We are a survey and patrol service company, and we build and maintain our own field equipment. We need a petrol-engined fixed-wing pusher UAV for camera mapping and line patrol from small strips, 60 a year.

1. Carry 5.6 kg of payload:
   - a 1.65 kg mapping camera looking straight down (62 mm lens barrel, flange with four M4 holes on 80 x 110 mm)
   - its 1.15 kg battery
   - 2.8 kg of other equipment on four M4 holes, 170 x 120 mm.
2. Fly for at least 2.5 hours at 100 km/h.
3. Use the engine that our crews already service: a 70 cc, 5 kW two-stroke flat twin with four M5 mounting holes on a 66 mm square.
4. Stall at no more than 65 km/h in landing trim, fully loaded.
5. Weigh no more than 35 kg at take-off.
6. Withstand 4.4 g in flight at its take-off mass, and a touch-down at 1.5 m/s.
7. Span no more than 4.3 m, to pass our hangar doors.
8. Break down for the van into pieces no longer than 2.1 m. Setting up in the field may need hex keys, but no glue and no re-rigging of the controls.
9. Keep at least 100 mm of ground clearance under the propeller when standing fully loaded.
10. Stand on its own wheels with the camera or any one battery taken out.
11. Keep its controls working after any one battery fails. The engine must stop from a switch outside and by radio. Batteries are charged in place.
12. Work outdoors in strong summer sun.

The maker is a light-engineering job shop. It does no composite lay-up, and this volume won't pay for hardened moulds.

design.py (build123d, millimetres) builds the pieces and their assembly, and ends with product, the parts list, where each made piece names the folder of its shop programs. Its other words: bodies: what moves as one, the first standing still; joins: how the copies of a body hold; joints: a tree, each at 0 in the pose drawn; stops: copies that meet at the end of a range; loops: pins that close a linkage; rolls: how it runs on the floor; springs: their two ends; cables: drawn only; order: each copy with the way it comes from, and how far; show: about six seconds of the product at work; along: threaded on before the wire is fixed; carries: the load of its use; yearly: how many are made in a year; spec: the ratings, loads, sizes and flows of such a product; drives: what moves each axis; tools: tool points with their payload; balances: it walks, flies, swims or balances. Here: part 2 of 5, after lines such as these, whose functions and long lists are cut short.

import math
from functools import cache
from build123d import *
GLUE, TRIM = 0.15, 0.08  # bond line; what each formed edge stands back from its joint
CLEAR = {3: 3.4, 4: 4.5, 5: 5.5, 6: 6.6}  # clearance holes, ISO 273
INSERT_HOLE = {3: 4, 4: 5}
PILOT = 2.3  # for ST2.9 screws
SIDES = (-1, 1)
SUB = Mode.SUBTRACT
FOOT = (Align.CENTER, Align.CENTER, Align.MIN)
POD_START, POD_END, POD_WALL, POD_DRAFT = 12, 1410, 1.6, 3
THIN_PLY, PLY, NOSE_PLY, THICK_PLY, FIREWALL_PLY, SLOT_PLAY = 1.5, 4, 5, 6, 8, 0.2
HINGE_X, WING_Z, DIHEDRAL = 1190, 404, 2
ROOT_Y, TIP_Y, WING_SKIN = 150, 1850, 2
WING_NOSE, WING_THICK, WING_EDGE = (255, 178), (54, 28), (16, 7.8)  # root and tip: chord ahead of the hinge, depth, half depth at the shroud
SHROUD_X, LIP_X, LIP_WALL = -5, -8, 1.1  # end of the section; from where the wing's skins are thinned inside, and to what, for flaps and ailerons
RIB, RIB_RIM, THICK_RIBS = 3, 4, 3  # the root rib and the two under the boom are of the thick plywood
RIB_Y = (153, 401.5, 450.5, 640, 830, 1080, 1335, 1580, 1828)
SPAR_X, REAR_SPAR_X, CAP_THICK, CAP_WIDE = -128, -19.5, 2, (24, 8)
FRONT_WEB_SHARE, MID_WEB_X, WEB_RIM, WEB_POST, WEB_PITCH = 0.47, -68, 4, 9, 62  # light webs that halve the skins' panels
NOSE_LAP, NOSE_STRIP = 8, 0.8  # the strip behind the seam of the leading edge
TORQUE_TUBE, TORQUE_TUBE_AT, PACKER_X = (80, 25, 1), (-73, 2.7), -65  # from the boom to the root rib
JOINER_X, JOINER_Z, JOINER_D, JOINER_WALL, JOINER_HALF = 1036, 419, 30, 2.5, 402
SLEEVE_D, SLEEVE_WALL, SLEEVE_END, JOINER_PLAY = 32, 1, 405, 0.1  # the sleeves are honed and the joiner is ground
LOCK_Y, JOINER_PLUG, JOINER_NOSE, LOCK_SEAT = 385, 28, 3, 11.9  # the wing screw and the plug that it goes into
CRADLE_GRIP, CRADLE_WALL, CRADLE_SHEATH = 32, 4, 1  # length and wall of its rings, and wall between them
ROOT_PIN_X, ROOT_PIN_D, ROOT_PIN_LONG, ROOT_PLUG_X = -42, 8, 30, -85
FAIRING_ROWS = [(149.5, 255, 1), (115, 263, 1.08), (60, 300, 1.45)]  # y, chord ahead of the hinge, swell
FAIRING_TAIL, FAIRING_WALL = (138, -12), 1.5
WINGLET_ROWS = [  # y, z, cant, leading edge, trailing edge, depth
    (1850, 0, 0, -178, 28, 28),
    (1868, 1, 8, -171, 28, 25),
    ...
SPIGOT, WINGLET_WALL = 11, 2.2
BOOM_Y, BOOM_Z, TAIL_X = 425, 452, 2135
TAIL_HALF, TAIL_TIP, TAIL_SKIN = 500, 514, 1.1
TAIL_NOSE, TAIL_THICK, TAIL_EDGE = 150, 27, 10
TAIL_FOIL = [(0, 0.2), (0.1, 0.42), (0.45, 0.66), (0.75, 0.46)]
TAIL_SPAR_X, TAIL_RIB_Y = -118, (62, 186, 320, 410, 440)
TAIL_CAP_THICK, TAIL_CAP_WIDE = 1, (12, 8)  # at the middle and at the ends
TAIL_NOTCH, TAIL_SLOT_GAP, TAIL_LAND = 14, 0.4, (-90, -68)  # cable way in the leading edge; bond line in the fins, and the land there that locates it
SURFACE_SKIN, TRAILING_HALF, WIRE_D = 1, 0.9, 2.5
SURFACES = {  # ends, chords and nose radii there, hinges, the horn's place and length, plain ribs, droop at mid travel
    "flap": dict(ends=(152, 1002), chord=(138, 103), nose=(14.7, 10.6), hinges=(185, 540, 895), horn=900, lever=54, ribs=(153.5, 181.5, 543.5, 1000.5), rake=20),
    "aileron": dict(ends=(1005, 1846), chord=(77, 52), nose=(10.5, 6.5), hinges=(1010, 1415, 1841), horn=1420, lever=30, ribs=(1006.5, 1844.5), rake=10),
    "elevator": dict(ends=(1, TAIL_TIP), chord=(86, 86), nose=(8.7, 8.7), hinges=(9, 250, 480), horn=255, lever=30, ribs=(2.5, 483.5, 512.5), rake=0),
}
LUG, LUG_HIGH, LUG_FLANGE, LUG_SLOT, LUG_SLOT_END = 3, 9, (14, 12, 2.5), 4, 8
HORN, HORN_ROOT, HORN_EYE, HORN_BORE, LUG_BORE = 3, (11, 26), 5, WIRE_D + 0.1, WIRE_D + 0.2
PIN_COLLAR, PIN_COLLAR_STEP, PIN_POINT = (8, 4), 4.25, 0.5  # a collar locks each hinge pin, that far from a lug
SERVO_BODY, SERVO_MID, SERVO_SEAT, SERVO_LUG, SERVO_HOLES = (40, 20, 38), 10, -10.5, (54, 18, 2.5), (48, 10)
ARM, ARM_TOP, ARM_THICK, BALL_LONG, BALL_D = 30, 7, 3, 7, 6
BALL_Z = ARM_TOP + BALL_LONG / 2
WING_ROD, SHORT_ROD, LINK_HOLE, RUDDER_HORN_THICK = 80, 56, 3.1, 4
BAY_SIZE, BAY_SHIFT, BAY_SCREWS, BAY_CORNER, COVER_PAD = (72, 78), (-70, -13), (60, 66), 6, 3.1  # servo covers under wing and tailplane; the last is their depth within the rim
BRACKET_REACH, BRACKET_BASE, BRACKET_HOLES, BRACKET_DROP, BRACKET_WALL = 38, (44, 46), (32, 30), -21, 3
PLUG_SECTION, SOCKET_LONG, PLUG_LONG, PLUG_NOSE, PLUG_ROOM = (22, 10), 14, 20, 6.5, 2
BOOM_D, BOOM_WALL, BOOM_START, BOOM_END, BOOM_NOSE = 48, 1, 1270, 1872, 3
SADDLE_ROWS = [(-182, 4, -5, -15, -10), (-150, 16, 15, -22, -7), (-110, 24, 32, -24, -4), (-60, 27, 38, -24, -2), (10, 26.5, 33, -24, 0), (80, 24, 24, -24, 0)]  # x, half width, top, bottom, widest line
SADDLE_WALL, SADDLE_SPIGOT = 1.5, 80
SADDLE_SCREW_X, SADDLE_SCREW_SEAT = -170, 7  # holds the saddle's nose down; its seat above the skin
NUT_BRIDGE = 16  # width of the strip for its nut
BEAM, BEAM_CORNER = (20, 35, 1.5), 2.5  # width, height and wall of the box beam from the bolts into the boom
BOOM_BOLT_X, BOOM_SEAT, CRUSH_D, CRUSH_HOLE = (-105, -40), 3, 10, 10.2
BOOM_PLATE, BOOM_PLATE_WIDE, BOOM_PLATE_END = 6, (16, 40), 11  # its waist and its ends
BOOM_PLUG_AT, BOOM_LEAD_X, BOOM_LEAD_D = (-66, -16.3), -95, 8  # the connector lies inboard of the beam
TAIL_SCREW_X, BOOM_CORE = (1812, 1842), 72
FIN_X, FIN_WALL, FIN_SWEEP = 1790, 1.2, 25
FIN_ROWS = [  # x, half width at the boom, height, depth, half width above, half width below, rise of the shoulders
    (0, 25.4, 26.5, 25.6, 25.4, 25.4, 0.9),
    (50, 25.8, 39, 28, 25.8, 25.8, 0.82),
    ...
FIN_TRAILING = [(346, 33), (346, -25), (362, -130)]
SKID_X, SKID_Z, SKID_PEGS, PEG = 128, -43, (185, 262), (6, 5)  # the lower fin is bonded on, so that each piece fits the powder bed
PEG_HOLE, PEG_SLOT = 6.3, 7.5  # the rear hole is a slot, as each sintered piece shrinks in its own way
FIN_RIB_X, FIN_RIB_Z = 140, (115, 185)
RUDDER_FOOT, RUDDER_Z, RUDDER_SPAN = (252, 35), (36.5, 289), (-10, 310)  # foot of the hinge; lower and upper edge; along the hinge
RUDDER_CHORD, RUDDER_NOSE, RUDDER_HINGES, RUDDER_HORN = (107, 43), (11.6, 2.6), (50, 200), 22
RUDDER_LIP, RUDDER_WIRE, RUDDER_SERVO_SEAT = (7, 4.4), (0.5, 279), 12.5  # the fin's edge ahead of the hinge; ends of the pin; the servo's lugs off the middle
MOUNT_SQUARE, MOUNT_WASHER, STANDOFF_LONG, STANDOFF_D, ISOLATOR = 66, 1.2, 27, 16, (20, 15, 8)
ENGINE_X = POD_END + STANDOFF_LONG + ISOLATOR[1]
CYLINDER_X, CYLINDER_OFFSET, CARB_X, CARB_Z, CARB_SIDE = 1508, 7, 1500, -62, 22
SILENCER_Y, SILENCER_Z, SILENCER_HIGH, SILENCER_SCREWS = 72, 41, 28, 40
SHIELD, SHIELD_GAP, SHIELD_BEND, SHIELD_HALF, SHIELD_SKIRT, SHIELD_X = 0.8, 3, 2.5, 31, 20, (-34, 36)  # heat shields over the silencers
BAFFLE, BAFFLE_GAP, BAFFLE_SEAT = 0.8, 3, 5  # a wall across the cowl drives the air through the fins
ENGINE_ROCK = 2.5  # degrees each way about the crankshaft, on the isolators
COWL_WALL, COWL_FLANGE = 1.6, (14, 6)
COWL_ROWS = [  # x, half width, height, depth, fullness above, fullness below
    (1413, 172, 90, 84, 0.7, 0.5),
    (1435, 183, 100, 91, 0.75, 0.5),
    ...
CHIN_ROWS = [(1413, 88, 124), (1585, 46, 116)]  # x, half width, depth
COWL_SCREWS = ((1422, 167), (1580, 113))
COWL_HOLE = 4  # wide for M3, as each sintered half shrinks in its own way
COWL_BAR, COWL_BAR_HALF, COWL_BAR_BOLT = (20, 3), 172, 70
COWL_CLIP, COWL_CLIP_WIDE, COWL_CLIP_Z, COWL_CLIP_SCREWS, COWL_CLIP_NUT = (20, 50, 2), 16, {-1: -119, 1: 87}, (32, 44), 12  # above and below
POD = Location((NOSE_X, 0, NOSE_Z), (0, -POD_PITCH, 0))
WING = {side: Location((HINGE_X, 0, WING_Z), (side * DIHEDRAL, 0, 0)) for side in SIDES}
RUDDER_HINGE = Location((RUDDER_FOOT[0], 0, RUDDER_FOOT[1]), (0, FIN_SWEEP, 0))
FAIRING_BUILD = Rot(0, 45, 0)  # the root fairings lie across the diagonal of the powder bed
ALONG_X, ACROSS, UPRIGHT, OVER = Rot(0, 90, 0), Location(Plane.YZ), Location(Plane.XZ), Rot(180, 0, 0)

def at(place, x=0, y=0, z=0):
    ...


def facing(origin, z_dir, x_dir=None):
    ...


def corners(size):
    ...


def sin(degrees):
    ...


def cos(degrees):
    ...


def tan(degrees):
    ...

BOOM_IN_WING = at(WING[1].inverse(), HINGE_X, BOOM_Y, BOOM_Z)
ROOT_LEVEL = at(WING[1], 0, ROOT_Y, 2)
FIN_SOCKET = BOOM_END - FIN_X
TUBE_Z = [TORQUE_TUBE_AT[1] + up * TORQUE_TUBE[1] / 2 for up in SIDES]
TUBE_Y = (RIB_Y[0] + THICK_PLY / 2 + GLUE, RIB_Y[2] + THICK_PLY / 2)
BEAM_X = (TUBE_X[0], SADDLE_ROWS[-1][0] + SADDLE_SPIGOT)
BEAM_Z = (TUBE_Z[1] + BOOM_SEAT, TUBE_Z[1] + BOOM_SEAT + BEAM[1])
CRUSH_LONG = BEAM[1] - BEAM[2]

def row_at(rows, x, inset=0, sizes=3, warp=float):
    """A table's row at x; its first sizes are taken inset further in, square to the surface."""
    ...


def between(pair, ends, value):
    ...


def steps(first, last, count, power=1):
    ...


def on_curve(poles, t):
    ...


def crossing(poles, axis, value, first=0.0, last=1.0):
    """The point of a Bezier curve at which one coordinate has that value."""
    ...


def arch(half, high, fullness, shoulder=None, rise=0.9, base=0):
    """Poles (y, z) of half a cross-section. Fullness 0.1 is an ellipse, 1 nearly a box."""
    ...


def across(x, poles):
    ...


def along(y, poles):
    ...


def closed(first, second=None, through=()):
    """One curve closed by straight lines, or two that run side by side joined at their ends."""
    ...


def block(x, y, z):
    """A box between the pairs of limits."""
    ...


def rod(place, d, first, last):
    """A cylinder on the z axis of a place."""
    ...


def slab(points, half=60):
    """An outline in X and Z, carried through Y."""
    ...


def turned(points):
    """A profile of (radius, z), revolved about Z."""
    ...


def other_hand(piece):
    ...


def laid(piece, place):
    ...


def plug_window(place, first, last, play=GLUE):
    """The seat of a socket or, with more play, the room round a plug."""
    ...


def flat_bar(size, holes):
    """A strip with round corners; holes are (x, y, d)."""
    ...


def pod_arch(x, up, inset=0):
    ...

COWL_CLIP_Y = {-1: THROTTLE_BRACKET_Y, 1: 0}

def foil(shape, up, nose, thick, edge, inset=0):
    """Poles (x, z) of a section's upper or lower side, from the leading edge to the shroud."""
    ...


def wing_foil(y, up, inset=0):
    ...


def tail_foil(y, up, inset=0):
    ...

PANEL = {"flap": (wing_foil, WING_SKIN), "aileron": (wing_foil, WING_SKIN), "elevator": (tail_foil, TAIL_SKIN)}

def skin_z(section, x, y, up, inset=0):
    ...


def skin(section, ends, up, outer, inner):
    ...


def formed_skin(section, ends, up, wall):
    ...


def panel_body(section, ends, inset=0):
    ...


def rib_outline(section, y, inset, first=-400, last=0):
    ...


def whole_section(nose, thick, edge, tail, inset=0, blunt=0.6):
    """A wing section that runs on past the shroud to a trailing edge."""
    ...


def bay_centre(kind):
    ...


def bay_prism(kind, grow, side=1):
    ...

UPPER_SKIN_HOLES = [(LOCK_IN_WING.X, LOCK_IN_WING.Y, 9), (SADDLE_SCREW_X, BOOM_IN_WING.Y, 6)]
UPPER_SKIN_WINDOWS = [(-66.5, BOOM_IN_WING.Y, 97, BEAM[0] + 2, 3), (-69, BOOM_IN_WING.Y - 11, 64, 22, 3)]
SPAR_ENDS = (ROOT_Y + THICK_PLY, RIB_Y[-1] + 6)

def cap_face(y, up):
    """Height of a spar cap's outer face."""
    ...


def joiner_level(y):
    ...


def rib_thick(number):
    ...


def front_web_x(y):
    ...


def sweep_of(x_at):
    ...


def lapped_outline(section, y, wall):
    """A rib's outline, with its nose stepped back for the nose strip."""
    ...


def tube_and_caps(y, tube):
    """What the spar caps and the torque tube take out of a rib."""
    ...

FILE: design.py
def make_wing_rib(number):
    y, thick = RIB_Y[number - 1], rib_thick(number)
    inset, outer, front = WING_SKIN + 0.1, y + thick / 2, front_web_x(y)
    lightening = [(wing_foil(y, 1)[0][0] + 22, front - 6)] + [(front + 6, SPAR_X - 14)] * (y > SLEEVE_END)
    lightening += [(SPAR_X + 15, MID_WEB_X - 6), (MID_WEB_X + 6, -34)] * (number > THICK_RIBS)
    with BuildPart() as part:
        with BuildSketch():
            add(lapped_outline(wing_foil, outer, WING_SKIN) if number > 1 else rib_outline(wing_foil, outer, inset, last=REAR_SPAR_X - RIB / 2))
            if y < SLEEVE_END:
                with Locations((JOINER_X - HINGE_X, joiner_level(y))):
                    Circle(SLEEVE_D / 2 + 0.2, mode=SUB)
            for first, last in lightening:
                if last - first > 12:
                    with BuildSketch(mode=SUB) as hole:
                        add(rib_outline(wing_foil, outer, inset + RIB_RIM, first, last))
                        fillet(hole.vertices(), 2)
            if number == 1:
                with Locations((ROOT_PIN_X, 2 - thick / 2 * sin(DIHEDRAL))):
                    Circle(ROOT_PIN_D / 2 + GLUE, mode=SUB)
                with Locations((ROOT_PLUG_X, 2 - thick / 2 * sin(DIHEDRAL))):
                    RectangleRounded(*(size + 2 * PLUG_ROOM for size in PLUG_SECTION), PLUG_ROOM, mode=SUB)
            else:
                add(tube_and_caps(y, number <= THICK_RIBS), mode=SUB)
                webs = [(SPAR_X, RIB), (front, THIN_PLY + thick * tan(sweep_of(front_web_x)))] + [(MID_WEB_X, THIN_PLY)] * (number > THICK_RIBS)
                for x, wide in webs:
                    with Locations((x, 0)):
                        Rectangle(wide + SLOT_PLAY, 40, align=(Align.CENTER, Align.MAX), mode=SUB)
        extrude(amount=thick / 2, both=True)
    return part.part


FORMER_Y = RIB_Y[0] + THICK_PLY


def make_tube_former():
    """Is bonded to the root rib, and gives it the torque tube's load."""
    with BuildPart() as part:
        with BuildSketch():
            add(rib_outline(wing_foil, FORMER_Y + THICK_PLY / 2, WING_SKIN + 0.1, SPAR_X + RIB / 2 + GLUE, REAR_SPAR_X - RIB / 2))
            add(tube_and_caps(FORMER_Y, True), mode=SUB)
        extrude(amount=THICK_PLY / 2, both=True)
    return part.part


def box_tube(size, corner, plane, long):
    wide, high, wall = size
    with BuildPart() as part:
        with BuildSketch(plane):
            RectangleRounded(wide, high, corner)
            RectangleRounded(wide - 2 * wall, high - 2 * wall, corner - wall, mode=SUB)
        extrude(amount=long)
    return part.part


TUBE_CORNER = 1.5
TUBE_HOLES = [*((x, BOOM_IN_WING.Y, CLEAR[5]) for x in BOOM_BOLT_X), (BOOM_LEAD_X, BOOM_IN_WING.Y + BOOM_PLUG_AT[1] - 1, BOOM_LEAD_D)]


def make_torque_tube():
    """Takes the boom's moment to the root; z from its middle. The leads run inside it."""
    with BuildPart() as part:
        add(box_tube(TORQUE_TUBE, TUBE_CORNER, Plane((TORQUE_TUBE_AT[0], TUBE_Y[0], 0), x_dir=(1, 0, 0), z_dir=(0, 1, 0)), TUBE_Y[1] - TUBE_Y[0]))
        add([rod(Pos(x, y, 0), d, -20, 20) for x, y, d in TUBE_HOLES], mode=SUB)
    return part.part


def make_tube_packer():
    """Stands on the torque tube, above and below, and carries the skin."""
    ends = (FORMER_Y + THICK_PLY / 2 + GLUE, RIB_Y[1] - THICK_PLY / 2 - GLUE)
    heights = [min(up * (skin_z(wing_foil, PACKER_X + THIN_PLY / 2, y, up, WING_SKIN + 0.05) - z) for up, z in zip(SIDES, TUBE_Z)) for y in ends]
    with BuildPart() as part:
        with BuildSketch():
            Polygon((ends[0], 0), (ends[1], 0), *list(zip(ends, heights))[::-1], align=None)
        extrude(amount=THIN_PLY / 2, both=True)
    return part.part


def skin_web(x_at, first_rib, bridges=()):
    """A light web from that rib to the tip, slotted into the ribs from below; bridges are the servo bays that it passes over."""
    stretch = 1 / cos(sweep_of(x_at))
    stations = [RIB_Y[first_rib - 1] + THICK_PLY / 2 + GLUE, *RIB_Y[first_rib:-1], SPAR_ENDS[1]]

    def edge(y, up):
        return up * min(abs(skin_z(wing_foil, x_at(y) + face * THIN_PLY / 2, y, up, WING_SKIN + 0.1)) for face in SIDES)

    with BuildPart() as part:
        with BuildSketch():
            Polygon(*((y * stretch, edge(y, -1)) for y in stations), *((y * stretch, edge(y, 1)) for y in stations[::-1]), align=None)
            for number, y in enumerate(RIB_Y[first_rib:], first_rib + 1):
                with Locations((y * stretch, -0.1)):
                    Rectangle(rib_thick(number) + 2 * SLOT_PLAY, 40, align=(Align.CENTER, Align.MIN), mode=SUB)
            for first, last in bridges:
                with Locations(((first + last) / 2, SERVO_BODY[1] / 2 + 0.5)):
                    RectangleRounded(last - first, 40, 3, align=(Align.CENTER, Align.MAX), mode=SUB)
            stops = sorted([*RIB_Y[first_rib - 1 :], *(y for bridge in bridges for y in bridge)])
            for first, last in zip(stops, stops[1:]):
                count = round((last - first - WEB_POST) / WEB_PITCH) * ((first, last) not in bridges)
                for k in range(count):
                    pitch = (last - first - WEB_POST) / count
                    y = first + WEB_POST / 2 + (k + 0.5) * pitch
                    low, high = (edge(y + pitch / 2, up) - up * WEB_RIM for up in SIDES)
                    with Locations((y * stretch, (low + high) / 2)):
                        RectangleRounded(pitch - WEB_POST, high - low, 3, mode=SUB)
        extrude(amount=THIN_PLY / 2, both=True)
    return part.part


def make_front_web():
    return skin_web(front_web_x, 1)


def make_mid_web():
    return skin_web(lambda y: MID_WEB_X, THICK_RIBS, [tuple(bay_centre(kind)[1] + end * (BAY_SIZE[1] / 2 + 6.5) for end in SIDES) for kind in ("flap", "aileron")])


def nose_curves(section, y, inset, side=1):
    """The first NOSE_LAP of a section, nose up: from its lower edge to the nose, and on to its upper edge."""
    back, stretch, halves = section(y, 1)[0][0] + NOSE_LAP, side / cos(sweep_of(lambda v: section(v, 1)[0][0])), []
    for up in SIDES:
        poles = section(y, up, inset)
        t = crossing([(x, k / (len(poles) - 1)) for k, (x, _) in enumerate(poles)], 0, back)[1]
        halves.append([Vector(z, y * stretch, back - x) for x, z in (on_curve(poles[: k + 1], t) for k in range(len(poles)))])
    return [Edge.make_bezier(*halves[0][::-1]), Edge.make_bezier(*halves[1])]


def nose_strip(section, ends, wall, side=1):
    """Laps the seam of the leading edge from inside."""
    sections = []
    for y in steps(*ends, 5):
        outer, inner = (nose_curves(section, y, wall + GLUE + inset, side) for inset in (0, NOSE_STRIP))
        sections.append(Wire([*outer, Edge.make_line(outer[1] @ 1, inner[1] @ 1), *inner[::-1], Edge.make_line(inner[0] @ 0, outer[0] @ 0)]))
    with BuildPart() as part:
        add(Solid.make_loft(sections))
    return part.part


NOSE_STRIP_ENDS, TAIL_STRIP_ENDS = (SPAR_ENDS[0] + 1, SPAR_ENDS[1]), [side * (BOOM_Y - TAIL_NOTCH / 2 - 1) for side in SIDES]


def make_nose_strip(side):
    return nose_strip(wing_foil, NOSE_STRIP_ENDS, WING_SKIN, side)


def make_tail_nose_strip():
    return nose_strip(tail_foil, TAIL_STRIP_ENDS, TAIL_SKIN)


def make_spar_web():
    top, bottom = ([(y, cap_face(y, up) - up * (CAP_THICK + 0.1)) for y in SPAR_ENDS] for up in (1, -1))
    with BuildPart() as part:
        with BuildSketch():
            Polygon(*bottom, *top[::-1], align=None)
            for number, y in enumerate(RIB_Y[1:], 2):
                with Locations((y, -0.1)):
                    Rectangle(rib_thick(number) + SLOT_PLAY, 40, align=(Align.CENTER, Align.MIN), mode=SUB)
        extrude(amount=RIB / 2, both=True)
    return part.part


def make_spar_cap():
    long = SPAR_ENDS[1] - SPAR_ENDS[0] - 0.5
    with BuildPart() as part:
        with BuildSketch():
            Polygon((0.3, -CAP_WIDE[0] / 2), (long, -CAP_WIDE[1] / 2), (long, CAP_WIDE[1] / 2), (0.3, CAP_WIDE[0] / 2), align=None)
        extrude(amount=CAP_THICK / 2, both=True)
    return part.part


def rear_spar(section, ends, wall, hinges):
    top, bottom = ([(y, skin_z(section, REAR_SPAR_X + RIB / 2, y, up, wall + 0.1)) for y in ends] for up in (1, -1))
    with BuildPart() as part:
        with BuildSketch():
            Polygon(*bottom, *top[::-1], align=None)
            with Locations([(y, 0) for y in hinges]):
                Rectangle(LUG + SLOT_PLAY, LUG_HIGH + SLOT_PLAY, mode=SUB)
        extrude(amount=RIB / 2, both=True)
    return part.part


def make_rear_spar():
    return rear_spar(wing_foil, (ROOT_Y, TIP_Y - GLUE), WING_SKIN, SURFACES["flap"]["hinges"] + SURFACES["aileron"]["hinges"])


def make_hinge_lug():
    seat = REAR_SPAR_X - RIB / 2
    with BuildPart() as part:
        with BuildSketch(Plane.XZ):
            Circle(LUG_HIGH / 2)
            Rectangle(-seat, LUG_HIGH, align=(Align.MAX, Align.CENTER))
            Circle(LUG_BORE / 2, mode=SUB)
        extrude(amount=LUG / 2, both=True)
        with BuildSketch(Plane.YZ.offset(seat)):
            RectangleRounded(*LUG_FLANGE[:2], 2)
        extrude(amount=-LUG_FLANGE[2])
    return part.part


def tube(d, wall, first, last, holes=()):
    """A length of tube along Z; holes (z, d) go through the wall on the +Y side."""
    with BuildPart() as part:
        with BuildSketch(Plane.XY.offset(first)):
            Circle(d / 2)
            Circle(d / 2 - wall, mode=SUB)
        extrude(amount=last - first)
        for z, size in holes:
            add(rod(facing((0, 0, z), (0, 1, 0)), size, 0, d), mode=SUB)
    return part.part


POD_SLEEVE_HALF, WING_SLEEVE_START = 148, 150.5


def make_joiner():
    return tube(JOINER_D - JOINER_PLAY, JOINER_WALL - JOINER_PLAY / 2, -JOINER_HALF, JOINER_HALF, [(side * LOCK_Y, CLEAR[4]) for side in SIDES])


def make_joiner_plug():
    """Leads the joiner into the sleeve, and holds the insert for the wing screw. Axes as for the joiner."""
    r, first = JOINER_D / 2 - JOINER_WALL - 0.1, JOINER_HALF - JOINER_PLUG
    nose = [(JOINER_D / 2 - 0.3, JOINER_HALF), (JOINER_D / 2 - 0.3, JOINER_HALF + 1), (r, JOINER_HALF + JOINER_NOSE)]
    screw = facing((0, 0, LOCK_Y), (0, 1, 0))
    with BuildPart() as part:
        add(turned([(0, first), (r - 1, first), (r, first + 1), (r, JOINER_HALF), *nose, (0, JOINER_HALF + JOINER_NOSE)]))
        add([rod(screw, INSERT_HOLE[4], -r - 1, r), rod(screw, INSERT_HOLE[4] + 1, LOCK_SEAT, r + 1)], mode=SUB)
    return part.part


def make_pod_sleeve():
    return tube(SLEEVE_D, SLEEVE_WALL, -POD_SLEEVE_HALF, POD_SLEEVE_HALF)


def make_wing_sleeve():
    return tube(SLEEVE_D, SLEEVE_WALL, WING_SLEEVE_START, SLEEVE_END, [(LOCK_Y, CLEAR[4])])


@cache
def make_sleeve_cradle(side):
    """Two closed rings round the sleeve, bonded to ribs, web and caps, lead the joiner's load into the spar."""
    if side < 0:
        return other_hand(make_sleeve_cradle(1))
    ends = (RIB_Y[0] + THICK_PLY / 2 + GLUE, RIB_Y[1] - THICK_PLY / 2 - GLUE)
    x, caps = JOINER_X - HINGE_X, SPAR_X - CAP_WIDE[0] / 2 - 2 * GLUE
    sleeve = WING[1].inverse() * facing((JOINER_X, 0, JOINER_Z), (0, 1, 0))
    with BuildPart() as part:
        add(panel_body(wing_foil, ends, WING_SKIN + GLUE))
        add(block((x - SLEEVE_D / 2 - CRADLE_WALL, SPAR_X - RIB / 2 - GLUE), (0, TIP_Y), (-40, 40)), mode=Mode.INTERSECT)
        add(block((-400, SPAR_X - RIB / 2 - 2), (ends[0] + CRADLE_GRIP, ends[1] - CRADLE_GRIP), (-40, 40)), mode=SUB)
        add(rod(sleeve, SLEEVE_D + 2 * (GLUE + CRADLE_SHEATH), ends[0] + CRADLE_GRIP - 4, ends[1] - CRADLE_GRIP + 4))
        with BuildSketch(Plane.YZ.offset(caps)):
            for up in SIDES:
                under = [(y, cap_face(y, up) - up * (CAP_THICK + GLUE)) for y in SPAR_ENDS]
                Polygon(*[*under, *((y, up * 40) for y in SPAR_ENDS[::-1])][::up], align=None)
        extrude(amount=CAP_WIDE[0], mode=SUB)
        add(rod(sleeve, SLEEVE_D + 2 * GLUE, 0, SLEEVE_END + 5), mode=SUB)
        add(rod(Pos(JOINER_X, LOCK_Y, JOINER_Z), UPPER_SKIN_HOLES[0][2] + 1, 0, 40).moved(WING[1].inverse()), mode=SUB)
    return part.part


def at_root(side, x):
    """A place on the wing's root face, with z pointing outboard, square to the pod."""
    return facing((HINGE_X + x, side * ROOT_LEVEL.Y, ROOT_LEVEL.Z), (0, side, 0), (1, 0, 0))


@cache
def root_fairing():
    def body(rows, inset, tail):
        return Solid.make_loft([whole_section(nose, WING_THICK[0] * swell, WING_EDGE[0] * swell, tail, inset).moved(Pos(0, y, 0)) for y, nose, swell in rows])

    to_wing = WING[1].inverse()
    (face, *first), middle, (inner, *last) = FAIRING_ROWS
    pin, plug, sleeve = to_wing * at_root(1, ROOT_PIN_X), to_wing * at_root(1, ROOT_PLUG_X), to_wing * facing((JOINER_X, 0, JOINER_Z), (0, 1, 0))
    stations = steps(840, 1380, 12)
    pod = Solid.make_loft([closed(across(x, pod_arch(x, 1, -GLUE))) for x in stations]).moved(to_wing * POD)
    with BuildPart() as part:
        add(body(FAIRING_ROWS, 0, FAIRING_TAIL))
        add(body([(face - 3, *first), middle, (inner - 2, *last)], FAIRING_WALL, (0.8 * FAIRING_TAIL[0], 0.8 * FAIRING_TAIL[1])), mode=SUB)
        add([rod(pin, ROOT_PIN_D + 8, -60, -2), rod(sleeve, SLEEVE_D + 5, 130, 147.5), block((-14, 14), (-8, 8), (-12, -2)).moved(plug)])
        add([rod(pin, ROOT_PIN_D + 0.3, -30, 5), rod(sleeve, SLEEVE_D + 2 * GLUE, 120, 160), plug_window(plug, -20, 5)], mode=SUB)
        add(Solid.make_cone(ROOT_PIN_D / 2, ROOT_PIN_D / 2 + 2, 2, Plane((0, 0, -1.5))).moved(pin), mode=SUB)
        add(pod, mode=SUB)
    return part.part


def make_root_fairing(side):
    return laid(root_fairing() if side > 0 else other_hand(root_fairing()), FAIRING_BUILD)


def spigot(section, ends, wall):
    """The plug by which a tip is bonded between the skins."""
    with BuildPart() as part:
        add(panel_body(section, ends, wall))
        add(block((-400, -28), (ends[0] - 1, ends[1] + 1), (-40, 40)), mode=Mode.INTERSECT)
    return part.part


@cache
def winglet_section(row, inset=0):
    y, z, cant, leading, trailing, thick = row
    share = (trailing - leading) / (WINGLET_ROWS[0][4] - WINGLET_ROWS[0][3])
    tail = (WINGLET_ROWS[0][4] - SHROUD_X) * share
    wire = whole_section(trailing - leading - tail - SHROUD_X, thick, WING_EDGE[1] * thick / WING_THICK[1], (SHROUD_X + tail, -2 * share), inset)
    return wire.moved(Location((trailing - tail - SHROUD_X, y, z), (cant, 0, 0)))


@cache
def make_winglet(side):
    if side < 0:
        return other_hand(make_winglet(1))
    with BuildPart() as part:
        add(Solid.make_loft([winglet_section(row) for row in WINGLET_ROWS]))
        add(spigot(wing_foil, (TIP_Y - SPIGOT, TIP_Y + 1), WING_SKIN + GLUE))
        with BuildPart(mode=SUB):
            add(panel_body(wing_foil, (TIP_Y - SPIGOT - 1, TIP_Y + 4), 3.3))
            add(block((-162, -31), (0, 2000), (-40, 40)), mode=Mode.INTERSECT)
        with BuildPart(mode=SUB):
            add(Solid.make_loft([winglet_section(row, WINGLET_WALL) for row in WINGLET_ROWS[:3]], True))
            add(block((-200, -8), (TIP_Y + 3, 2000), (-40, 40)), mode=Mode.INTERSECT)
        add(rod(facing((0, TIP_Y, 0), (0, 1, 0)), WIRE_D + 0.7, -1, 60), mode=SUB)  # way for the aileron's hinge pin
    return part.part


def make_tail_skin(up):
    with BuildPart() as part:
        add(formed_skin(tail_foil, (-TAIL_HALF, TAIL_HALF), up, TAIL_SKIN))
        with BuildSketch():
            with Locations([(-TAIL_NOSE, side * BOOM_Y) for side in SIDES]):
                RectangleRounded(TAIL_NOTCH, TAIL_NOTCH, 3)
        extrude(amount=up * 20, mode=SUB)
        if up < 0:
            add([bay_prism("elevator", 0, side) for side in SIDES], mode=SUB)
    return part.part


TAIL_CAP_FACE = skin_z(tail_foil, TAIL_SPAR_X - TAIL_CAP_WIDE[0] / 2, 0, 1, TAIL_SKIN + 0.05)
TAIL_SPAR_HALF, TAIL_LEAD_X = TAIL_HALF - SPIGOT - 1, TAIL_SPAR_X - 14


def make_tail_rib():
    with BuildPart() as part:
        with BuildSketch():
            add(lapped_outline(tail_foil, 0, TAIL_SKIN))
            with Locations((MID_WEB_X, 0)):
                SlotOverall(68, 13, mode=SUB)
            with Locations((TAIL_LEAD_X, 0)):
                Circle(4, mode=SUB)
            with Locations((TAIL_SPAR_X, 0)):
                Rectangle(RIB + SLOT_PLAY, 30, align=(Align.CENTER, Align.MAX), mode=SUB)
            with Locations([(TAIL_SPAR_X, up * (TAIL_CAP_FACE + 5 - TAIL_CAP_THICK - 0.1)) for up in SIDES]):
                Rectangle(TAIL_CAP_WIDE[0] + 2 * GLUE, 10, mode=SUB)
        extrude(amount=RIB / 2, both=True)
    return part.part


def make_tail_cap():
    middle, end = (wide / 2 for wide in TAIL_CAP_WIDE)
    edge = [(end, -TAIL_SPAR_HALF), (middle, -TAIL_RIB_Y[1]), (middle, TAIL_RIB_Y[1]), (end, TAIL_SPAR_HALF)]
    with BuildPart() as part:
        with BuildSketch():
            Polygon(*edge, *((-x, y) for x, y in edge[::-1]), align=None)
        extrude(amount=TAIL_CAP_THICK / 2, both=True)
    return part.part


def make_tail_web():
    """Halves the skins' panels between the middle ribs."""
    with BuildPart() as part:
        with BuildSketch():
            Rectangle(2 * TAIL_RIB_Y[0] - RIB - 2 * GLUE, 2 * skin_z(tail_foil, MID_WEB_X + THIN_PLY / 2, 0, 1, TAIL_SKIN + 0.1))
            with GridLocations(56, 0, 2, 1):
                SlotOverall(46, 13, mode=SUB)
        extrude(amount=THIN_PLY / 2, both=True)
    return part.part


def make_tail_spar():
    with BuildPart() as part:
        with BuildSketch():
            Rectangle(2 * TAIL_SPAR_HALF, 2 * (TAIL_CAP_FACE - TAIL_CAP_THICK - 0.1))
            with Locations([(side * y, -0.1) for side in SIDES for y in TAIL_RIB_Y]):
                Rectangle(RIB + SLOT_PLAY, 30, align=(Align.CENTER, Align.MIN), mode=SUB)
            with Locations([(side * (SURFACES["elevator"]["horn"] - 22), 0) for side in SIDES]):
                SlotOverall(22, 8, mode=SUB)
        extrude(amount=RIB / 2, both=True)
    return part.part


def make_tail_rear_spar():
    return rear_spar(tail_foil, (GLUE - TAIL_HALF, TAIL_HALF - GLUE), TAIL_SKIN, [side * y for side in SIDES for y in SURFACES["elevator"]["hinges"]])


def make_tail_tip():
    rows = [(TAIL_HALF, 0, 1), (TAIL_HALF + 8, 4, 0.85), (TAIL_TIP, 16, 0.35)]
    with BuildPart() as part:
        add(Solid.make_loft([closed(*(along(y, foil(TAIL_FOIL, up, TAIL_NOSE - back, TAIL_THICK * share, TAIL_EDGE * share)) for up in SIDES)) for y, back, share in rows]))
        add(spigot(tail_foil, (TAIL_HALF - SPIGOT, TAIL_HALF + 1), TAIL_SKIN + GLUE))
        with BuildSketch(Plane.XZ.offset(SPIGOT - TAIL_HALF)):
            with Locations((-80, 0)):
                SlotOverall(92, 16)
        extrude(amount=-SPIGOT - 6, mode=SUB)
        add(block((-10, 0), (0, 600), (-20, 20)), mode=SUB)
    return part.part


# ================================================================ flaps, ailerons, elevators
def wedge(chord, radius, inset=0, blunt=TRAILING_HALF):
    """Half a control surface: its nose radius, the point where the flank leaves the nose, and where the flank ends."""
    lean = math.asin(radius / math.hypot(chord, blunt)) - math.atan2(blunt, chord)
    r = radius - inset
    start = (r * math.sin(lean), r * math.cos(lean))
    return r, start, ((chord, blunt) if inset == 0 else (r / math.sin(lean), 0))


def surface_wedge(kind, y, inset=0):
    s = SURFACES[kind]
    return wedge(between(s["chord"], s["ends"], y), between(s["nose"], s["ends"], y), inset)


def flank(kind, y, inset, side=1):
    r, start, end = surface_wedge(kind, y, inset)
    nose, start, end = (Vector(x, side * y, z) for x, z in ((-r, 0), start, end))
    return [Edge.make_tangent_arc(nose, (0, 0, 1), start), Edge.make_line(start, end)]


def horn_y(kind):
    return SURFACES[kind]["horn"] + LUG_SLOT / 2 + HORN / 2


def collar_y(kind):
    """The pin's collar is shut in between the horn and the lug next to it."""
    return SURFACES[kind]["hinges"][-1 if kind == "flap" else 1] + PIN_COLLAR_STEP


def surface_slots(kind):
    """The notches for hinge lugs, collar and horn: aft end, and from and to along the span."""
    s = SURFACES[kind]
    collar = (LUG_SLOT_END, *(collar_y(kind) + end * (PIN_COLLAR[1] / 2 + 0.75) for end in SIDES))
    return [(LUG_SLOT_END, y - LUG_SLOT / 2, y + LUG_SLOT / 2) for y in s["hinges"]] + [collar, (HORN_ROOT[1] + 2, s["horn"] + LUG_SLOT / 2 - 0.3, horn_y(kind) + HORN / 2 + 0.3)]


@cache
def make_surface_skin(kind, side):
    """The upper skin on that side, which is also the lower skin on the other."""
    if side < 0:
        return other_hand(make_surface_skin(kind, 1))
    sections = []
    for y in SURFACES[kind]["ends"]:
        outer, inner = flank(kind, y, 0), flank(kind, y, SURFACE_SKIN)
        heel = (outer[1] @ 1) - (0, 0, TRAILING_HALF)
        sections.append(Wire([*outer, Edge.make_line(outer[1] @ 1, heel), Edge.make_line(heel, inner[1] @ 1), *inner[::-1], Edge.make_line(inner[0] @ 0, outer[0] @ 0)]))
    with BuildPart() as part:
        add(Solid.make_loft(sections, True))
        add(block((-20, 200), (0, 2000), (-1, TRIM)), mode=SUB)
        for end, first, last in surface_slots(kind):
            add(block((-20, end), (first, last), (-1, 20)), mode=SUB)
    return part.part


def wedge_outline(r, start, end, stop=1):
    """The whole section, cut off where its half depth falls to stop."""
    x = between((start[0], end[0]), (start[1], end[1]), stop)
    nose = Edge.make_three_point_arc(start, (-r, 0), (start[0], -start[1]))
    return Face(closed(nose, through=[(x, -stop), (x, stop)]))


def make_surface_rib(kind, number):
    y = SURFACES[kind]["ribs"][number - 1]
    with BuildPart() as part:
        with BuildSketch():
            add(wedge_outline(*surface_wedge(kind, y + RIB / 2, SURFACE_SKIN + 0.1)))
            Circle(WIRE_D / 2 + 0.1, mode=SUB)
        extrude(amount=RIB / 2, both=True)
    return part.part


def horn_eye(kind, droop=0):
    s = SURFACES[kind]
    return s["lever"] * sin(s["rake"] - droop), -s["lever"] * cos(s["rake"] - droop)


def make_horn(kind):
    """A rib with the horn on it; its front fills the notch in the skins."""
    y, (x, z) = horn_y(kind) + HORN / 2, horn_eye(kind)
    flush = surface_wedge(kind, y)
    with BuildPart() as part:
        with BuildSketch():
            add(wedge_outline(*flush))
            with Locations((HORN_ROOT[1], 0)):
                Rectangle(200, 40, align=(Align.MIN, Align.CENTER), mode=SUB)
            add(wedge_outline(*surface_wedge(kind, y, SURFACE_SKIN + 0.1), 1.5))
            root = -flush[0] + 1
            Polygon((HORN_ROOT[0], 0), (HORN_ROOT[0], root - 3), (x - HORN_EYE * 0.9, z + HORN_EYE * 0.4), (x + HORN_EYE * 0.8, z - HORN_EYE * 0.6), (HORN_ROOT[1], root), (HORN_ROOT[1], 0), align=None)
            with Locations((x, z)):
                Circle(HORN_EYE)
                Circle(LINK_HOLE / 2, mode=SUB)
            Circle(HORN_BORE / 2, mode=SUB)
        extrude(amount=HORN / 2, both=True)
    return part.part


def wire_length(kind):
    ends = RUDDER_WIRE if kind == "rudder" else SURFACES[kind]["ends"]
    return ends[1] - ends[0]


def make_hinge_wire(kind):
    with BuildPart() as part:
        Cylinder(WIRE_D / 2, wire_length(kind), align=FOOT)
        chamfer(part.edges().filter_by(GeomType.CIRCLE), PIN_POINT)
    return part.part


# ================================================================ servo covers
def bay_screws(kind, side=1):
    """Places on the outside of a servo cover, with z pointing out."""
    section, (cx, cy) = PANEL[kind][0], bay_centre(kind)

    def point(x, y):
        return Vector(x, side * y, skin_z(section, x, y, -1))

    spots = [(cx + x, cy + y) for x, y in corners(BAY_SCREWS)]
    return [facing(point(x, y), (point(x, y + 1) - point(x, y - 1)).cross(point(x + 1, y) - point(x - 1, y)) * side) for x, y in spots]


def bay_servo(kind, side=1):
    return facing((-WING_ROD, side * (horn_y(kind) + HORN / 2 - ARM_TOP), 0), (0, side, 0), (1, 0, 0))


def bay_patch(kind, outer, inner):
    y = bay_centre(kind)[1]
    return skin(PANEL[kind][0], (y - 60, y + 60), -1, outer, inner)


SERVO_SCREWS = [Pos(SERVO_MID + x, y, SERVO_SEAT) for x, y in corners(SERVO_HOLES)]


@cache
def make_servo_cover(kind, side):
    """Lies flush in the lower skin, and carries the servo on two posts."""
    if side < 0:
        return other_hand(make_servo_cover(kind, 1))
    section, wall = PANEL[kind]
    servo = bay_servo(kind)
    x, y, _ = servo.position
    with BuildPart() as thickening:
        add(bay_patch(kind, 0.5, COVER_PAD))
        add(bay_prism(kind, -5.2), mode=Mode.INTERSECT)
        add([block((-10.3, 30.3), (-10.3, 10.3), (-50, 0.5)).moved(servo), *(rod(place, 10.6, -9, 1) for place in bay_screws(kind))], mode=SUB)
    with BuildPart() as part:
        add(bay_patch(kind, 0, wall + 0.1))
        add(bay_prism(kind, -0.3), mode=Mode.INTERSECT)
        add(thickening.part)
        for end in SIDES:
            first, last = sorted(x + SERVO_MID + end * (SERVO_BODY[0] / 2 + gap) for gap in (0.3, 8))
            foot = [(v, skin_z(section, v, y - 16, -1, 0.5)) for v in (first, last)]
            add(slab([*foot, (last, 9), (first, 9)], 5.5).moved(Pos(0, y + SERVO_SEAT - 5.5, 0)))
        add([rod(servo * hole, PILOT, -12, 1) for hole in SERVO_SCREWS], mode=SUB)
        add([rod(place, 2.5, -3, 3) for place in bay_screws(kind)], mode=SUB)
        with BuildSketch(Plane((x, y + ARM_TOP - ARM_THICK / 2, -5))):
            SlotOverall(46, 5.5)
        extrude(amount=-30, mode=SUB)
    return part.part


@cache
def make_servo_frame(kind, side):
    """Is bonded inside the lower skin, round the cover's opening."""
    if side < 0:
        return other_hand(make_servo_frame(kind, 1))
    wall, (x, y) = PANEL[kind][1], bay_centre(kind)
    with BuildPart() as band:
        with BuildSketch(Plane((x, y, 0))):
            RectangleRounded(BAY_SIZE[0] + 12, BAY_SIZE[1] + 12, 8)
            RectangleRounded(BAY_SIZE[0] - 9, BAY_SIZE[1] - 9, 3, mode=SUB)
            with Locations(corners(BAY_SCREWS)):
                Circle(4.6)
        extrude(amount=-40)
    with BuildPart() as part:
        add(bay_patch(kind, wall + 0.1, wall + 1.7))
        add(band.part, mode=Mode.INTERSECT)
        add([rod(place, 6, -7.5, -wall - 0.9) for place in bay_screws(kind)])
        add([rod(place, 1.7, -9, 0) for place in bay_screws(kind)], mode=SUB)
    return part.part


def make_servo_bracket():
    """Holds the steering or throttle servo off a frame; axes as for the servo."""
    with BuildPart() as part:
        with BuildSketch(Plane.YZ.offset(-BRACKET_REACH)):
            with Locations((0, BRACKET_DROP)):
                RectangleRounded(*BRACKET_BASE, 3)
                with Locations(corners(BRACKET_HOLES)):
                    Circle(CLEAR[4] / 2, mode=SUB)
        extrude(amount=BRACKET_WALL)
        add(block((1 - BRACKET_REACH, 39), (-12.2, 12.2), (SERVO_SEAT - 8, SERVO_SEAT)))
        for side in SIDES:
            add(slab([(1 - BRACKET_REACH, SERVO_SEAT - 4), (1 - BRACKET_REACH, -42), (25, SERVO_SEAT - 8), (25, SERVO_SEAT - 4)], 0.95).moved(Pos(0, side * 11.25, 0)))
        with Locations((SERVO_MID, 0, -20)):
            Box(SERVO_BODY[0] + 0.6, SERVO_BODY[1] + 0.6, 50, mode=SUB)
        add([rod(hole, PILOT, -12, 1) for hole in SERVO_SCREWS], mode=SUB)
    return part.part

# ================================================================ booms, fins, rudders
def boom_holes(d):
    return [(x - TORQUE_TUBE_AT[0], 0, d) for x in BOOM_BOLT_X]


def make_boom_plate():
    """The nut plate inside the torque tube; its wide ends lie by the tube's side walls."""
    long = TORQUE_TUBE[0] - 2 * TUBE_CORNER
    with BuildPart() as part:
        with BuildSketch():
            Rectangle(long, BOOM_PLATE_WIDE[0])
            with GridLocations(long - BOOM_PLATE_END, 0, 2, 1):
                RectangleRounded(BOOM_PLATE_END, BOOM_PLATE_WIDE[1], 2)
            for x, y, d in boom_holes(5):
                with Locations((x, y)):
                    Circle(d / 2, mode=SUB)  # M5
        extrude(amount=BOOM_PLATE / 2, both=True)
    return part.part


def make_boom_seat():
    return flat_bar((TORQUE_TUBE[0] - 1, BEAM[0], BOOM_SEAT), boom_holes(CLEAR[5]))


def saddle_screw(side=1):
    """A place on the upper skin, with z pointing out."""

    def point(dx, dy):
        x, y = SADDLE_SCREW_X + dx, BOOM_IN_WING.Y + dy
        return Vector(x, side * y, skin_z(wing_foil, x, y, 1))

    aft = point(1, 0) - point(-1, 0)
    return facing(point(0, 0), aft.cross(point(0, 1) - point(0, -1)) * side, aft)


def make_nut_bridge():
    """Is bonded under the skin, between the two ribs that carry the boom, and holds the nut for the saddle's nose."""
    return flat_bar((NUT_BRIDGE, RIB_Y[2] - RIB_Y[1] - THICK_PLY - 1, PLY), [(0, 0, 5.5)])


def make_boom_beam():
    """Carries the boom forward over both bolts; z from its middle."""
    with BuildPart() as part:
        add(box_tube(BEAM, BEAM_CORNER, Plane.YZ.offset(BEAM_X[0]), BEAM_X[1] - BEAM_X[0]))
        for x in BOOM_BOLT_X:
            add([rod(Pos(x, 0, 0), CLEAR[5], -BEAM[1], 0), rod(Pos(x, 0, 0), CRUSH_HOLE, 0, BEAM[1])], mode=SUB)
    return part.part


CRUSH_TOP = BEAM_Z[1]
CRUSH_SLEEVE = [(2.65, 0), (CRUSH_D / 2 - 0.2, 0), (CRUSH_D / 2, 0.2), (CRUSH_D / 2, CRUSH_LONG - 0.2), (CRUSH_D / 2 - 0.2, CRUSH_LONG), (2.65, CRUSH_LONG)]


def make_crush_sleeve():
    return turned(CRUSH_SLEEVE)


def saddle_body(first, last, inset):
    sections = []
    for x in steps(first, last, 14):
        half, top, bottom, mid = row_at(SADDLE_ROWS, x, sizes=0)
        sections.append(closed(*(across(x, arch(half - inset, high, 0.1, base=mid)) for high in (top - mid - inset, bottom - mid + inset))))
    return Solid.make_loft(sections).moved(Pos(0, BOOM_IN_WING.Y, BOOM_IN_WING.Z))


@cache
def make_saddle(side):
    """The fairing over the beam; its spigot fills the room between beam and tube, and is bonded to both."""
    if side < 0:
        return other_hand(make_saddle(1))
    y, end, bore = BOOM_IN_WING.Y, SADDLE_ROWS[-1][0], BOOM_D / 2 - BOOM_WALL - 0.1

    def wing_below(lift):
        top = skin_z(wing_foil, SHROUD_X, y - 27, 1) + lift
        tail = [(10, top - 0.6), (70, top - 10), (70, -30), (-260, -30)]
        return Solid.make_loft([closed(along(v, wing_foil(v, 1, -lift)), through=[(x, v, z) for x, z in tail]) for v in (y - 40, y + 40)], True)

    axis, bolts = Pos(BOOM_IN_WING) * ALONG_X, [Pos(x, y, 0) for x in BOOM_BOLT_X]
    with BuildPart() as room:
        add(saddle_body(-160, end - 2, SADDLE_WALL))
        add(wing_below(SADDLE_WALL + GLUE), mode=SUB)
    with BuildPart() as channels:
        add(rod(axis, 2 * (bore - SADDLE_WALL), end - 6, BEAM_X[1]))
        add(block((0, 200), (y - BEAM[0] / 2 - SADDLE_WALL, y + BEAM[0] / 2 + SADDLE_WALL), (0, 80)), mode=SUB)
    with BuildPart() as part:
        add(saddle_body(SADDLE_ROWS[0][0], end, 0))
        add(wing_below(GLUE), mode=SUB)
        add(turned([(0, end - 1), (bore, end - 1), (bore, BEAM_X[1] - 0.5), (bore - 0.5, BEAM_X[1]), (0, BEAM_X[1])]).moved(axis))
        add([room.part, channels.part], mode=SUB)
        with BuildSketch(Plane.YZ.offset(BEAM_X[0] - GLUE)):
            with Locations((y, sum(BEAM_Z) / 2)):
                RectangleRounded(BEAM[0] + 2 * GLUE, BEAM[1] + 2 * GLUE, BEAM_CORNER + GLUE)
        extrude(amount=BEAM_X[1] - BEAM_X[0] + 1, mode=SUB)
        add(block((BEAM_X[0], 2 * SHROUD_X), (y - BEAM[0] / 2 - GLUE, y + BEAM[0] / 2 + GLUE), (0, sum(BEAM_Z) / 2)), mode=SUB)
        x, v, *size = UPPER_SKIN_WINDOWS[1]
        with BuildSketch(Plane((x, v, 0))):
            RectangleRounded(*size)
        extrude(amount=31, mode=SUB)
        add([rod(bolt, CRUSH_D + 1, CRUSH_TOP, 90) for bolt in bolts], mode=SUB)
        add([rod(saddle_screw(), CLEAR[4], -1, 30), rod(saddle_screw(), 8, SADDLE_SCREW_SEAT, 30)], mode=SUB)
    return part.part


def make_boom():
    return tube(BOOM_D, BOOM_WALL, BOOM_START, BOOM_END - BOOM_NOSE, [(x, CLEAR[4]) for x in TAIL_SCREW_X])


CORE_R = BOOM_D / 2 - BOOM_WALL - 0.1


def make_boom_core():
    """Closes the boom's tail end: it leads it into the fin, and takes the fin's screws and the tail socket. Axes as for the boom."""
    first, shoulder = BOOM_END - BOOM_CORE, BOOM_END - BOOM_NOSE
    nose = [(CORE_R, shoulder), (BOOM_D / 2 - 0.2, shoulder), (BOOM_D / 2 - 0.2, shoulder + 1), (BOOM_D / 2 - 2, BOOM_END)]
    with BuildPart() as part:
        add(turned([(CORE_R - 1.4, first), (CORE_R - 0.5, first), (CORE_R, first + 0.5), *nose, (0, BOOM_END), (0, BOOM_END - 4), (CORE_R - 1.4, BOOM_END - 4)]))
        add(block((-5, 5), (CORE_R - 9, CORE_R - 1), (first + 4, BOOM_END - 3)))
        add([rod(facing((0, 0, x), (0, 1, 0)), INSERT_HOLE[4], 5, 30) for x in TAIL_SCREW_X], mode=SUB)
        add(plug_window(Pos(0, 0, BOOM_END) * Rot(0, 0, 90), -10, 1), mode=SUB)
    return part.part


def fin_body(first, last, inset, count):
    sections = []
    for x in steps(first, last, count):
        half, high, deep, above, below, rise = row_at(FIN_ROWS, x, 2.5 * inset, sizes=3)
        half = row_at(FIN_ROWS, x, inset)[0]
        sections.append(closed(across(x, arch(half, high, 0.1, above - inset, rise)), across(x, arch(half, -deep, 0.1, below - inset, rise))))
    return Solid.make_loft(sections)


def rudder_nose(along_hinge):
    return between(RUDDER_NOSE, RUDDER_SPAN, along_hinge)


def rudder_servo(side):
    """On the inner side of the fin, in the axes of the rudder's hinge."""
    return facing((-SHORT_ROD, -side * (RUDDER_SERVO_SEAT - SERVO_SEAT), RUDDER_HORN - ARM), (0, -side, 0), (-1, 0, 0))


RUDDER_EYE = RUDDER_SERVO_SEAT - SERVO_SEAT + BALL_Z
RUDDER_COLLAR = RUDDER_HINGES[0] - PIN_COLLAR_STEP
TAIL_SCREW_SEAT = BOOM_D / 2 + 1.3


def tail_slot(grow):
    x = TAIL_X - FIN_X
    lower, upper = (along(-60, tail_foil(0, up, -grow)) for up in SIDES)
    tail = [upper @ 1, (40, -60, TAIL_EDGE + grow), (40, -60, -TAIL_EDGE - grow), lower @ 1]
    return Solid.extrude(Face(Wire([upper, *Wire.make_polygon(tail, close=False).edges(), lower])), (0, 120, 0)).moved(Pos(x, 0, 0))


@cache
def left_fin():
    servo = RUDDER_HINGE * rudder_servo(-1)
    low, high = RUDDER_SPAN

    def notch(grow):
        """What the rudder takes out of the fin, with the trailing edge below it."""
        foot, head = (at(RUDDER_HINGE, -ahead - 4 * grow, 0, v) for ahead, v in zip(RUDDER_LIP, RUDDER_SPAN))
        floor = FIN_TRAILING[0][1] - grow
        start = between((foot.X, head.X), (foot.Z, head.Z), floor)
        return slab([(start, floor), (FIN_TRAILING[0][0] - grow, floor), *((x - grow, z) for x, z in FIN_TRAILING[1:]), (450, -130), (450, head.Z), (head.X, head.Z)])

    cove = Solid.make_cone(RUDDER_NOSE[0] + 0.8, RUDDER_NOSE[1] + 0.8, high - low, Plane((0, 0, low))).moved(RUDDER_HINGE) & block((0, 450), (-50, 50), (FIN_TRAILING[0][1], 400))
    with BuildPart() as room:
        add(fin_body(FIN_SOCKET + 4, 330, FIN_WALL, 16))
        add([notch(2), tail_slot(1.5), block((-20, 40), (-12.5, 12.5), (-60, 10)).moved(servo)], mode=SUB)
        with BuildPart(mode=SUB):
            add([block((FIN_RIB_X - 0.6, FIN_RIB_X + 0.6), (-30, 30), (-100, 100)), *(block((0, 400), (-30, 30), (z - 0.6, z + 0.6)) for z in FIN_RIB_Z)])
            add([block((0, 400), (-30, 30), (SKID_Z - FIN_WALL - GLUE, SKID_Z + FIN_WALL)), block((0, FIN_RIB_X), (-30, 30), (-100, SKID_Z))])
            add([rod(Pos(FIN_RIB_X, 0, z) * ALONG_X, 22, -2, 2) for z in (0, 34)], mode=SUB)
            add([rod(Pos(x, 0, z), 7, -2, 2) for x, z in zip((225, 235, 280), (SKID_Z, *FIN_RIB_Z))], mode=SUB)
    with BuildPart() as part:
        add(fin_body(0, FIN_ROWS[-1][0], 0, 25))
        add(notch(0), mode=SUB)
        add(cove, mode=SUB)
        add(room.part, mode=SUB)
        add([tail_slot(GLUE), tail_slot(TAIL_SLOT_GAP) - block([TAIL_X - FIN_X + x for x in TAIL_LAND], (-70, 70), (-20, 20))], mode=SUB)
        add(rod(ALONG_X, BOOM_D + 0.3, -1, FIN_SOCKET), mode=SUB)
        # The elevator's lead lies coiled in the tailplane's nose until the fin is bonded on; a hook draws it straight out through the socket.
        add([rod(ALONG_X, 32, FIN_SOCKET - 1, FIN_SOCKET + 6), rod(ALONG_X, TAIL_NOTCH, TAIL_X - FIN_X - TAIL_NOSE - 6, TAIL_X - FIN_X - TAIL_NOSE + 8)], mode=SUB)
        # The servo passes through the fin, and its lugs lie in a recess.
        add([block((-10.3, 30.3), (-10.3, 10.3), (-60, 10)).moved(servo), block((-18, 38), (-10.3, 10.3), (SERVO_SEAT, 10)).moved(servo)], mode=SUB)
        add([*(rod(servo * hole, PILOT, -12, 1) for hole in SERVO_SCREWS), rod(servo * Pos(0, 0, -23) * ALONG_X, 8, 25, 44)], mode=SUB)
        for x in TAIL_SCREW_X:
            add([rod(Pos(x - FIN_X, 0, 0) * OVER, CLEAR[4], 0, 40), rod(Pos(x - FIN_X, 0, 0) * OVER, 8.4, TAIL_SCREW_SEAT, 40)], mode=SUB)
        for v in RUDDER_HINGES:
            with BuildSketch(Plane(RUDDER_HINGE * Pos(0, 0, v))):
                Circle(3.4)
                Rectangle(rudder_nose(v) + 2.5, 6.8, align=(Align.MAX, Align.CENTER))
                Circle(WIRE_D / 2 + 0.1, mode=SUB)
            extrude(amount=LUG / 2, both=True)
    return part.part


@cache
def make_fin(side):
    if side > 0:
        return other_hand(make_fin(-1))
    with BuildPart() as part:
        add(left_fin())
        add(block((SKID_X, 400), (-30, 30), (-200, SKID_Z)), mode=SUB)
        with BuildSketch(Plane.XY.offset(SKID_Z)):
            with Locations((SKID_PEGS[0], 0)):
                Circle(PEG_HOLE / 2)
            with Locations((SKID_PEGS[1], 0)):
                SlotOverall(PEG_SLOT, PEG_HOLE)
        extrude(amount=PEG[1], mode=SUB)
    return part.part


def make_lower_fin():
    with BuildPart() as part:
        add(left_fin())
        add(block((SKID_X + GLUE, 400), (-30, 30), (-200, SKID_Z - GLUE)), mode=Mode.INTERSECT)
        add([rod(Pos(x, 0, SKID_Z), PEG[0], -1, PEG[1]) for x in SKID_PEGS])
    return part.part


@cache
def make_rudder(side):
    """In the axes of its hinge: z up along it, x aft."""
    if side > 0:
        return other_hand(make_rudder(-1))

    def body(ends, inset):
        shapes = [wedge(between(RUDDER_CHORD, RUDDER_SPAN, v), rudder_nose(v), inset, 0.55) for v in ends]
        return Solid.make_loft([wedge_outline(*shape, 0.55).outer_wire().moved(Pos(0, 0, v)) for shape, v in zip(shapes, ends)], True)

    seat = RUDDER_HORN - BALL_LONG / 2
    with BuildPart() as room:
        add(body((RUDDER_SPAN[0] + 1, 235), FIN_WALL))
        add([block((-20, 7), (-20, 20), (-20, 300)), block((0, 30), (-20, 20), (-20, seat + 2))], mode=SUB)
    with BuildPart() as part:
        add(body(RUDDER_SPAN, 0))
        add(block((0, 500), (-50, 50), RUDDER_Z).moved(RUDDER_HINGE.inverse()), mode=Mode.INTERSECT)
        add(room.part, mode=SUB)
        with BuildSketch(Plane.XY.offset(seat)):
            Polygon((8, 7), (26, 7), (4, RUDDER_EYE + 2.5), (-4.2, RUDDER_EYE - 2), (8, 15), align=None)
            with Locations((0, RUDDER_EYE)):
                Circle(HORN_EYE)
                Circle(LINK_HOLE / 2 + 0.1, mode=SUB)
        extrude(amount=-RUDDER_HORN_THICK)
        add([block((-20, 4.4), (-20, 20), (v - LUG_SLOT / 2, v + LUG_SLOT / 2)) for v in RUDDER_HINGES], mode=SUB)
        add(block((-20, 4.4), (-20, 20), (RUDDER_COLLAR - PIN_COLLAR[1] / 2 - 0.75, RUDDER_HINGES[0])), mode=SUB)
        add(rod(Pos(0, 0, 0), WIRE_D + 0.3, RUDDER_SPAN[0], RUDDER_SPAN[1]), mode=SUB)
    return part.part


# ================================================================ engine mount, cowl, spinner
STANDOFF = [(2.5, 0), (STANDOFF_D / 2 - 0.5, 0), (STANDOFF_D / 2, 0.5), (STANDOFF_D / 2, STANDOFF_LONG - 0.5), (STANDOFF_D / 2 - 0.5, STANDOFF_LONG), (2.5, STANDOFF_LONG)]  # M5 through


def make_standoff():
    return turned(STANDOFF)


COWL_BAR_SECTION = [(x, COWL_BAR[1] / 2 - z) for x, z in ((0, 0), (0, COWL_BAR[0]), COWL_BAR[::-1], (COWL_BAR[1],) * 2, COWL_BAR, (COWL_BAR[0], 0))]


def make_cowl_bar():
    """An angle across the firewall, whose ends the cowl's halves grip. Axes as for the engine, x from the firewall."""
    leg, wall = COWL_BAR
    with BuildPart() as part:
        with BuildSketch(Plane.XZ):
            Polygon(*COWL_BAR_SECTION, align=None)
        extrude(amount=COWL_BAR_HALF, both=True)
        for side in SIDES:
            add([rod(Pos(COWL_SCREWS[0][0] - POD_END, side * COWL_SCREWS[0][1], 0), COWL_HOLE, -5, 5), rod(Pos(0, side * COWL_BAR_BOLT, -leg / 2) * ALONG_X, CLEAR[4], -1, wall + 1)], mode=SUB)
    return part.part


def cowl_body(up, inset):
    sections = []
    first, last = COWL_ROWS[0][0], COWL_ROWS[-1][0]
    for x in steps(last, first, 16, 1.25)[::-1]:
        half, high, deep, above, below = row_at(COWL_ROWS, x, inset)
        poles = arch(half, up * (high if up > 0 else deep), above if up > 0 else below)
        past = 0.02 * ((x > last - 0.01) - (x < first + 0.01)) * bool(inset)
        sections.append(closed(across(x + past, poles), through=[(x + past, y, -up) for y in (half, -half)] if inset else ()))
    return Solid.make_loft(sections)


def chin_body(inset):
    ends = [x + shift * inset for (x, _, _), shift in zip(CHIN_ROWS, (-1, -1))]
    return Solid.make_loft([closed(across(x, arch(half - inset, 50 - deep + inset, 0.9, base=-50))) for x, (_, half, deep) in zip(ends, CHIN_ROWS)], True)


COWL_BOLTS = [(x, side * y, COWL_BAR[1] / 2 if x < ENGINE_X else 0) for x, y in COWL_SCREWS for side in SIDES]


def cowl_flange(up):
    wide, thick = COWL_FLANGE
    stations = steps(COWL_ROWS[0][0] + 0.5, 1592, 12)
    with BuildPart() as part:
        for side in SIDES:
            edges = [Edge.make_spline([Vector(x, side * row_at(COWL_ROWS, x, inset)[0]) for x in stations]) for inset in (0.7, wide)]
            extrude(Face(closed(*edges)), thick, dir=(0, 0, up))
    return part.part


def cowl_bar_room():
    return block((POD_END - 1, POD_END + COWL_BAR[0] + 0.5), (-COWL_BAR_HALF - 0.5, COWL_BAR_HALF + 0.5), (-COWL_BAR[1] / 2, COWL_BAR[1] / 2))


def cowl_section(up, x, inset):
    """The inside of a cowl half at x, in y and z."""
    half, high, deep, above, below = row_at(COWL_ROWS, x, inset)
    with BuildSketch() as sketch:
        add(Face(closed(Edge.make_bezier(*arch(half, up * (high if up > 0 else deep), above if up > 0 else below)[::-up]))))
        if up < 0:
            ends, halves, depths = zip(*CHIN_ROWS)
            add(Face(closed(Edge.make_bezier(*arch(between(halves, ends, x) - inset, 50 - between(depths, ends, x) + inset, 0.9, base=-50)))))
    return sketch.sketch


BAFFLE_X = CYLINDER_X + BAFFLE  # its rear face


def baffle_seat(up):
    """The rib that the air presses the baffle against."""
    with BuildPart() as part:
        with BuildSketch(Plane.YZ.offset(BAFFLE_X)):
            add(cowl_section(up, BAFFLE_X + COWL_WALL, 0.5))
            add(cowl_section(up, BAFFLE_X, COWL_WALL + BAFFLE_SEAT), mode=SUB)
        extrude(amount=COWL_WALL)
    return part.part


def baffle_slot(up):
    """Lets the baffle past the flanges."""
    half = row_at(COWL_ROWS, BAFFLE_X, COWL_WALL + GLUE)[0]
    return block((CYLINDER_X - 2 * GLUE, BAFFLE_X), (-half, half), (-up, up * (COWL_FLANGE[1] + 1)))


def make_baffle(up):
    """Closes the cowl round the engine, so that the air must pass between the fins."""
    fins, caps = [(51, 116, 35)], [(0, 116, 25), (0, PLUG_CAP_Y, 9.5)]  # from y, to y, height
    shields = (SILENCER_Y - SHIELD_HALF - SHIELD, SILENCER_Y + SHIELD_HALF + SHIELD, SHIELD_Z + SILENCER_Z)
    outlines = [(side * first, side * last, high) for first, last, high in fins + caps + [shields] * (up > 0) for side in SIDES]
    outlines += [(-1, 1, 52)] if up > 0 else [(-CARB_SIDE, CARB_SIDE, 19 - CARB_Z), (CARB_SIDE - 4, CARB_SIDE + 15, ARM + 5 - CARB_Z)]  # sensor lead; carburettor and its lever
    with BuildPart() as part:
        with BuildSketch():
            add(cowl_section(up, BAFFLE_X, COWL_WALL + 2 * GLUE))
            Rectangle(400, 2 * GLUE, mode=SUB)
            Circle(36 + BAFFLE_GAP, mode=SUB)
            for first, last, high in outlines:
                with BuildSketch(mode=SUB):  # the room that the rocking engine sweeps
                    with Locations([Rot(0, 0, side * ENGINE_ROCK) * Pos((first + last) / 2, 0) for side in SIDES]):
                        Rectangle(abs(last - first), 2 * high)
                    make_hull()
                    offset(amount=BAFFLE_GAP)
        extrude(amount=BAFFLE)
    return part.part


def cowl_clip(up):
    """On the firewall, with z pointing out through the cowl."""
    return facing((POD_END, COWL_CLIP_Y[up], COWL_CLIP_Z[up]), (0, 0, up), (1, 0, 0))


COWL_CLIP_SECTION = [(0, 0), (COWL_CLIP[0], 0), (COWL_CLIP[0], -COWL_CLIP[2]), (COWL_CLIP[2], -COWL_CLIP[2]), (COWL_CLIP[2], -COWL_CLIP[1]), (0, -COWL_CLIP[1])]
CLINCH_HOLE, COWL_CLIP_HOLE, CLIP_BOSS = 4.2, 3.2, {-1: 4.4, 1: 7}
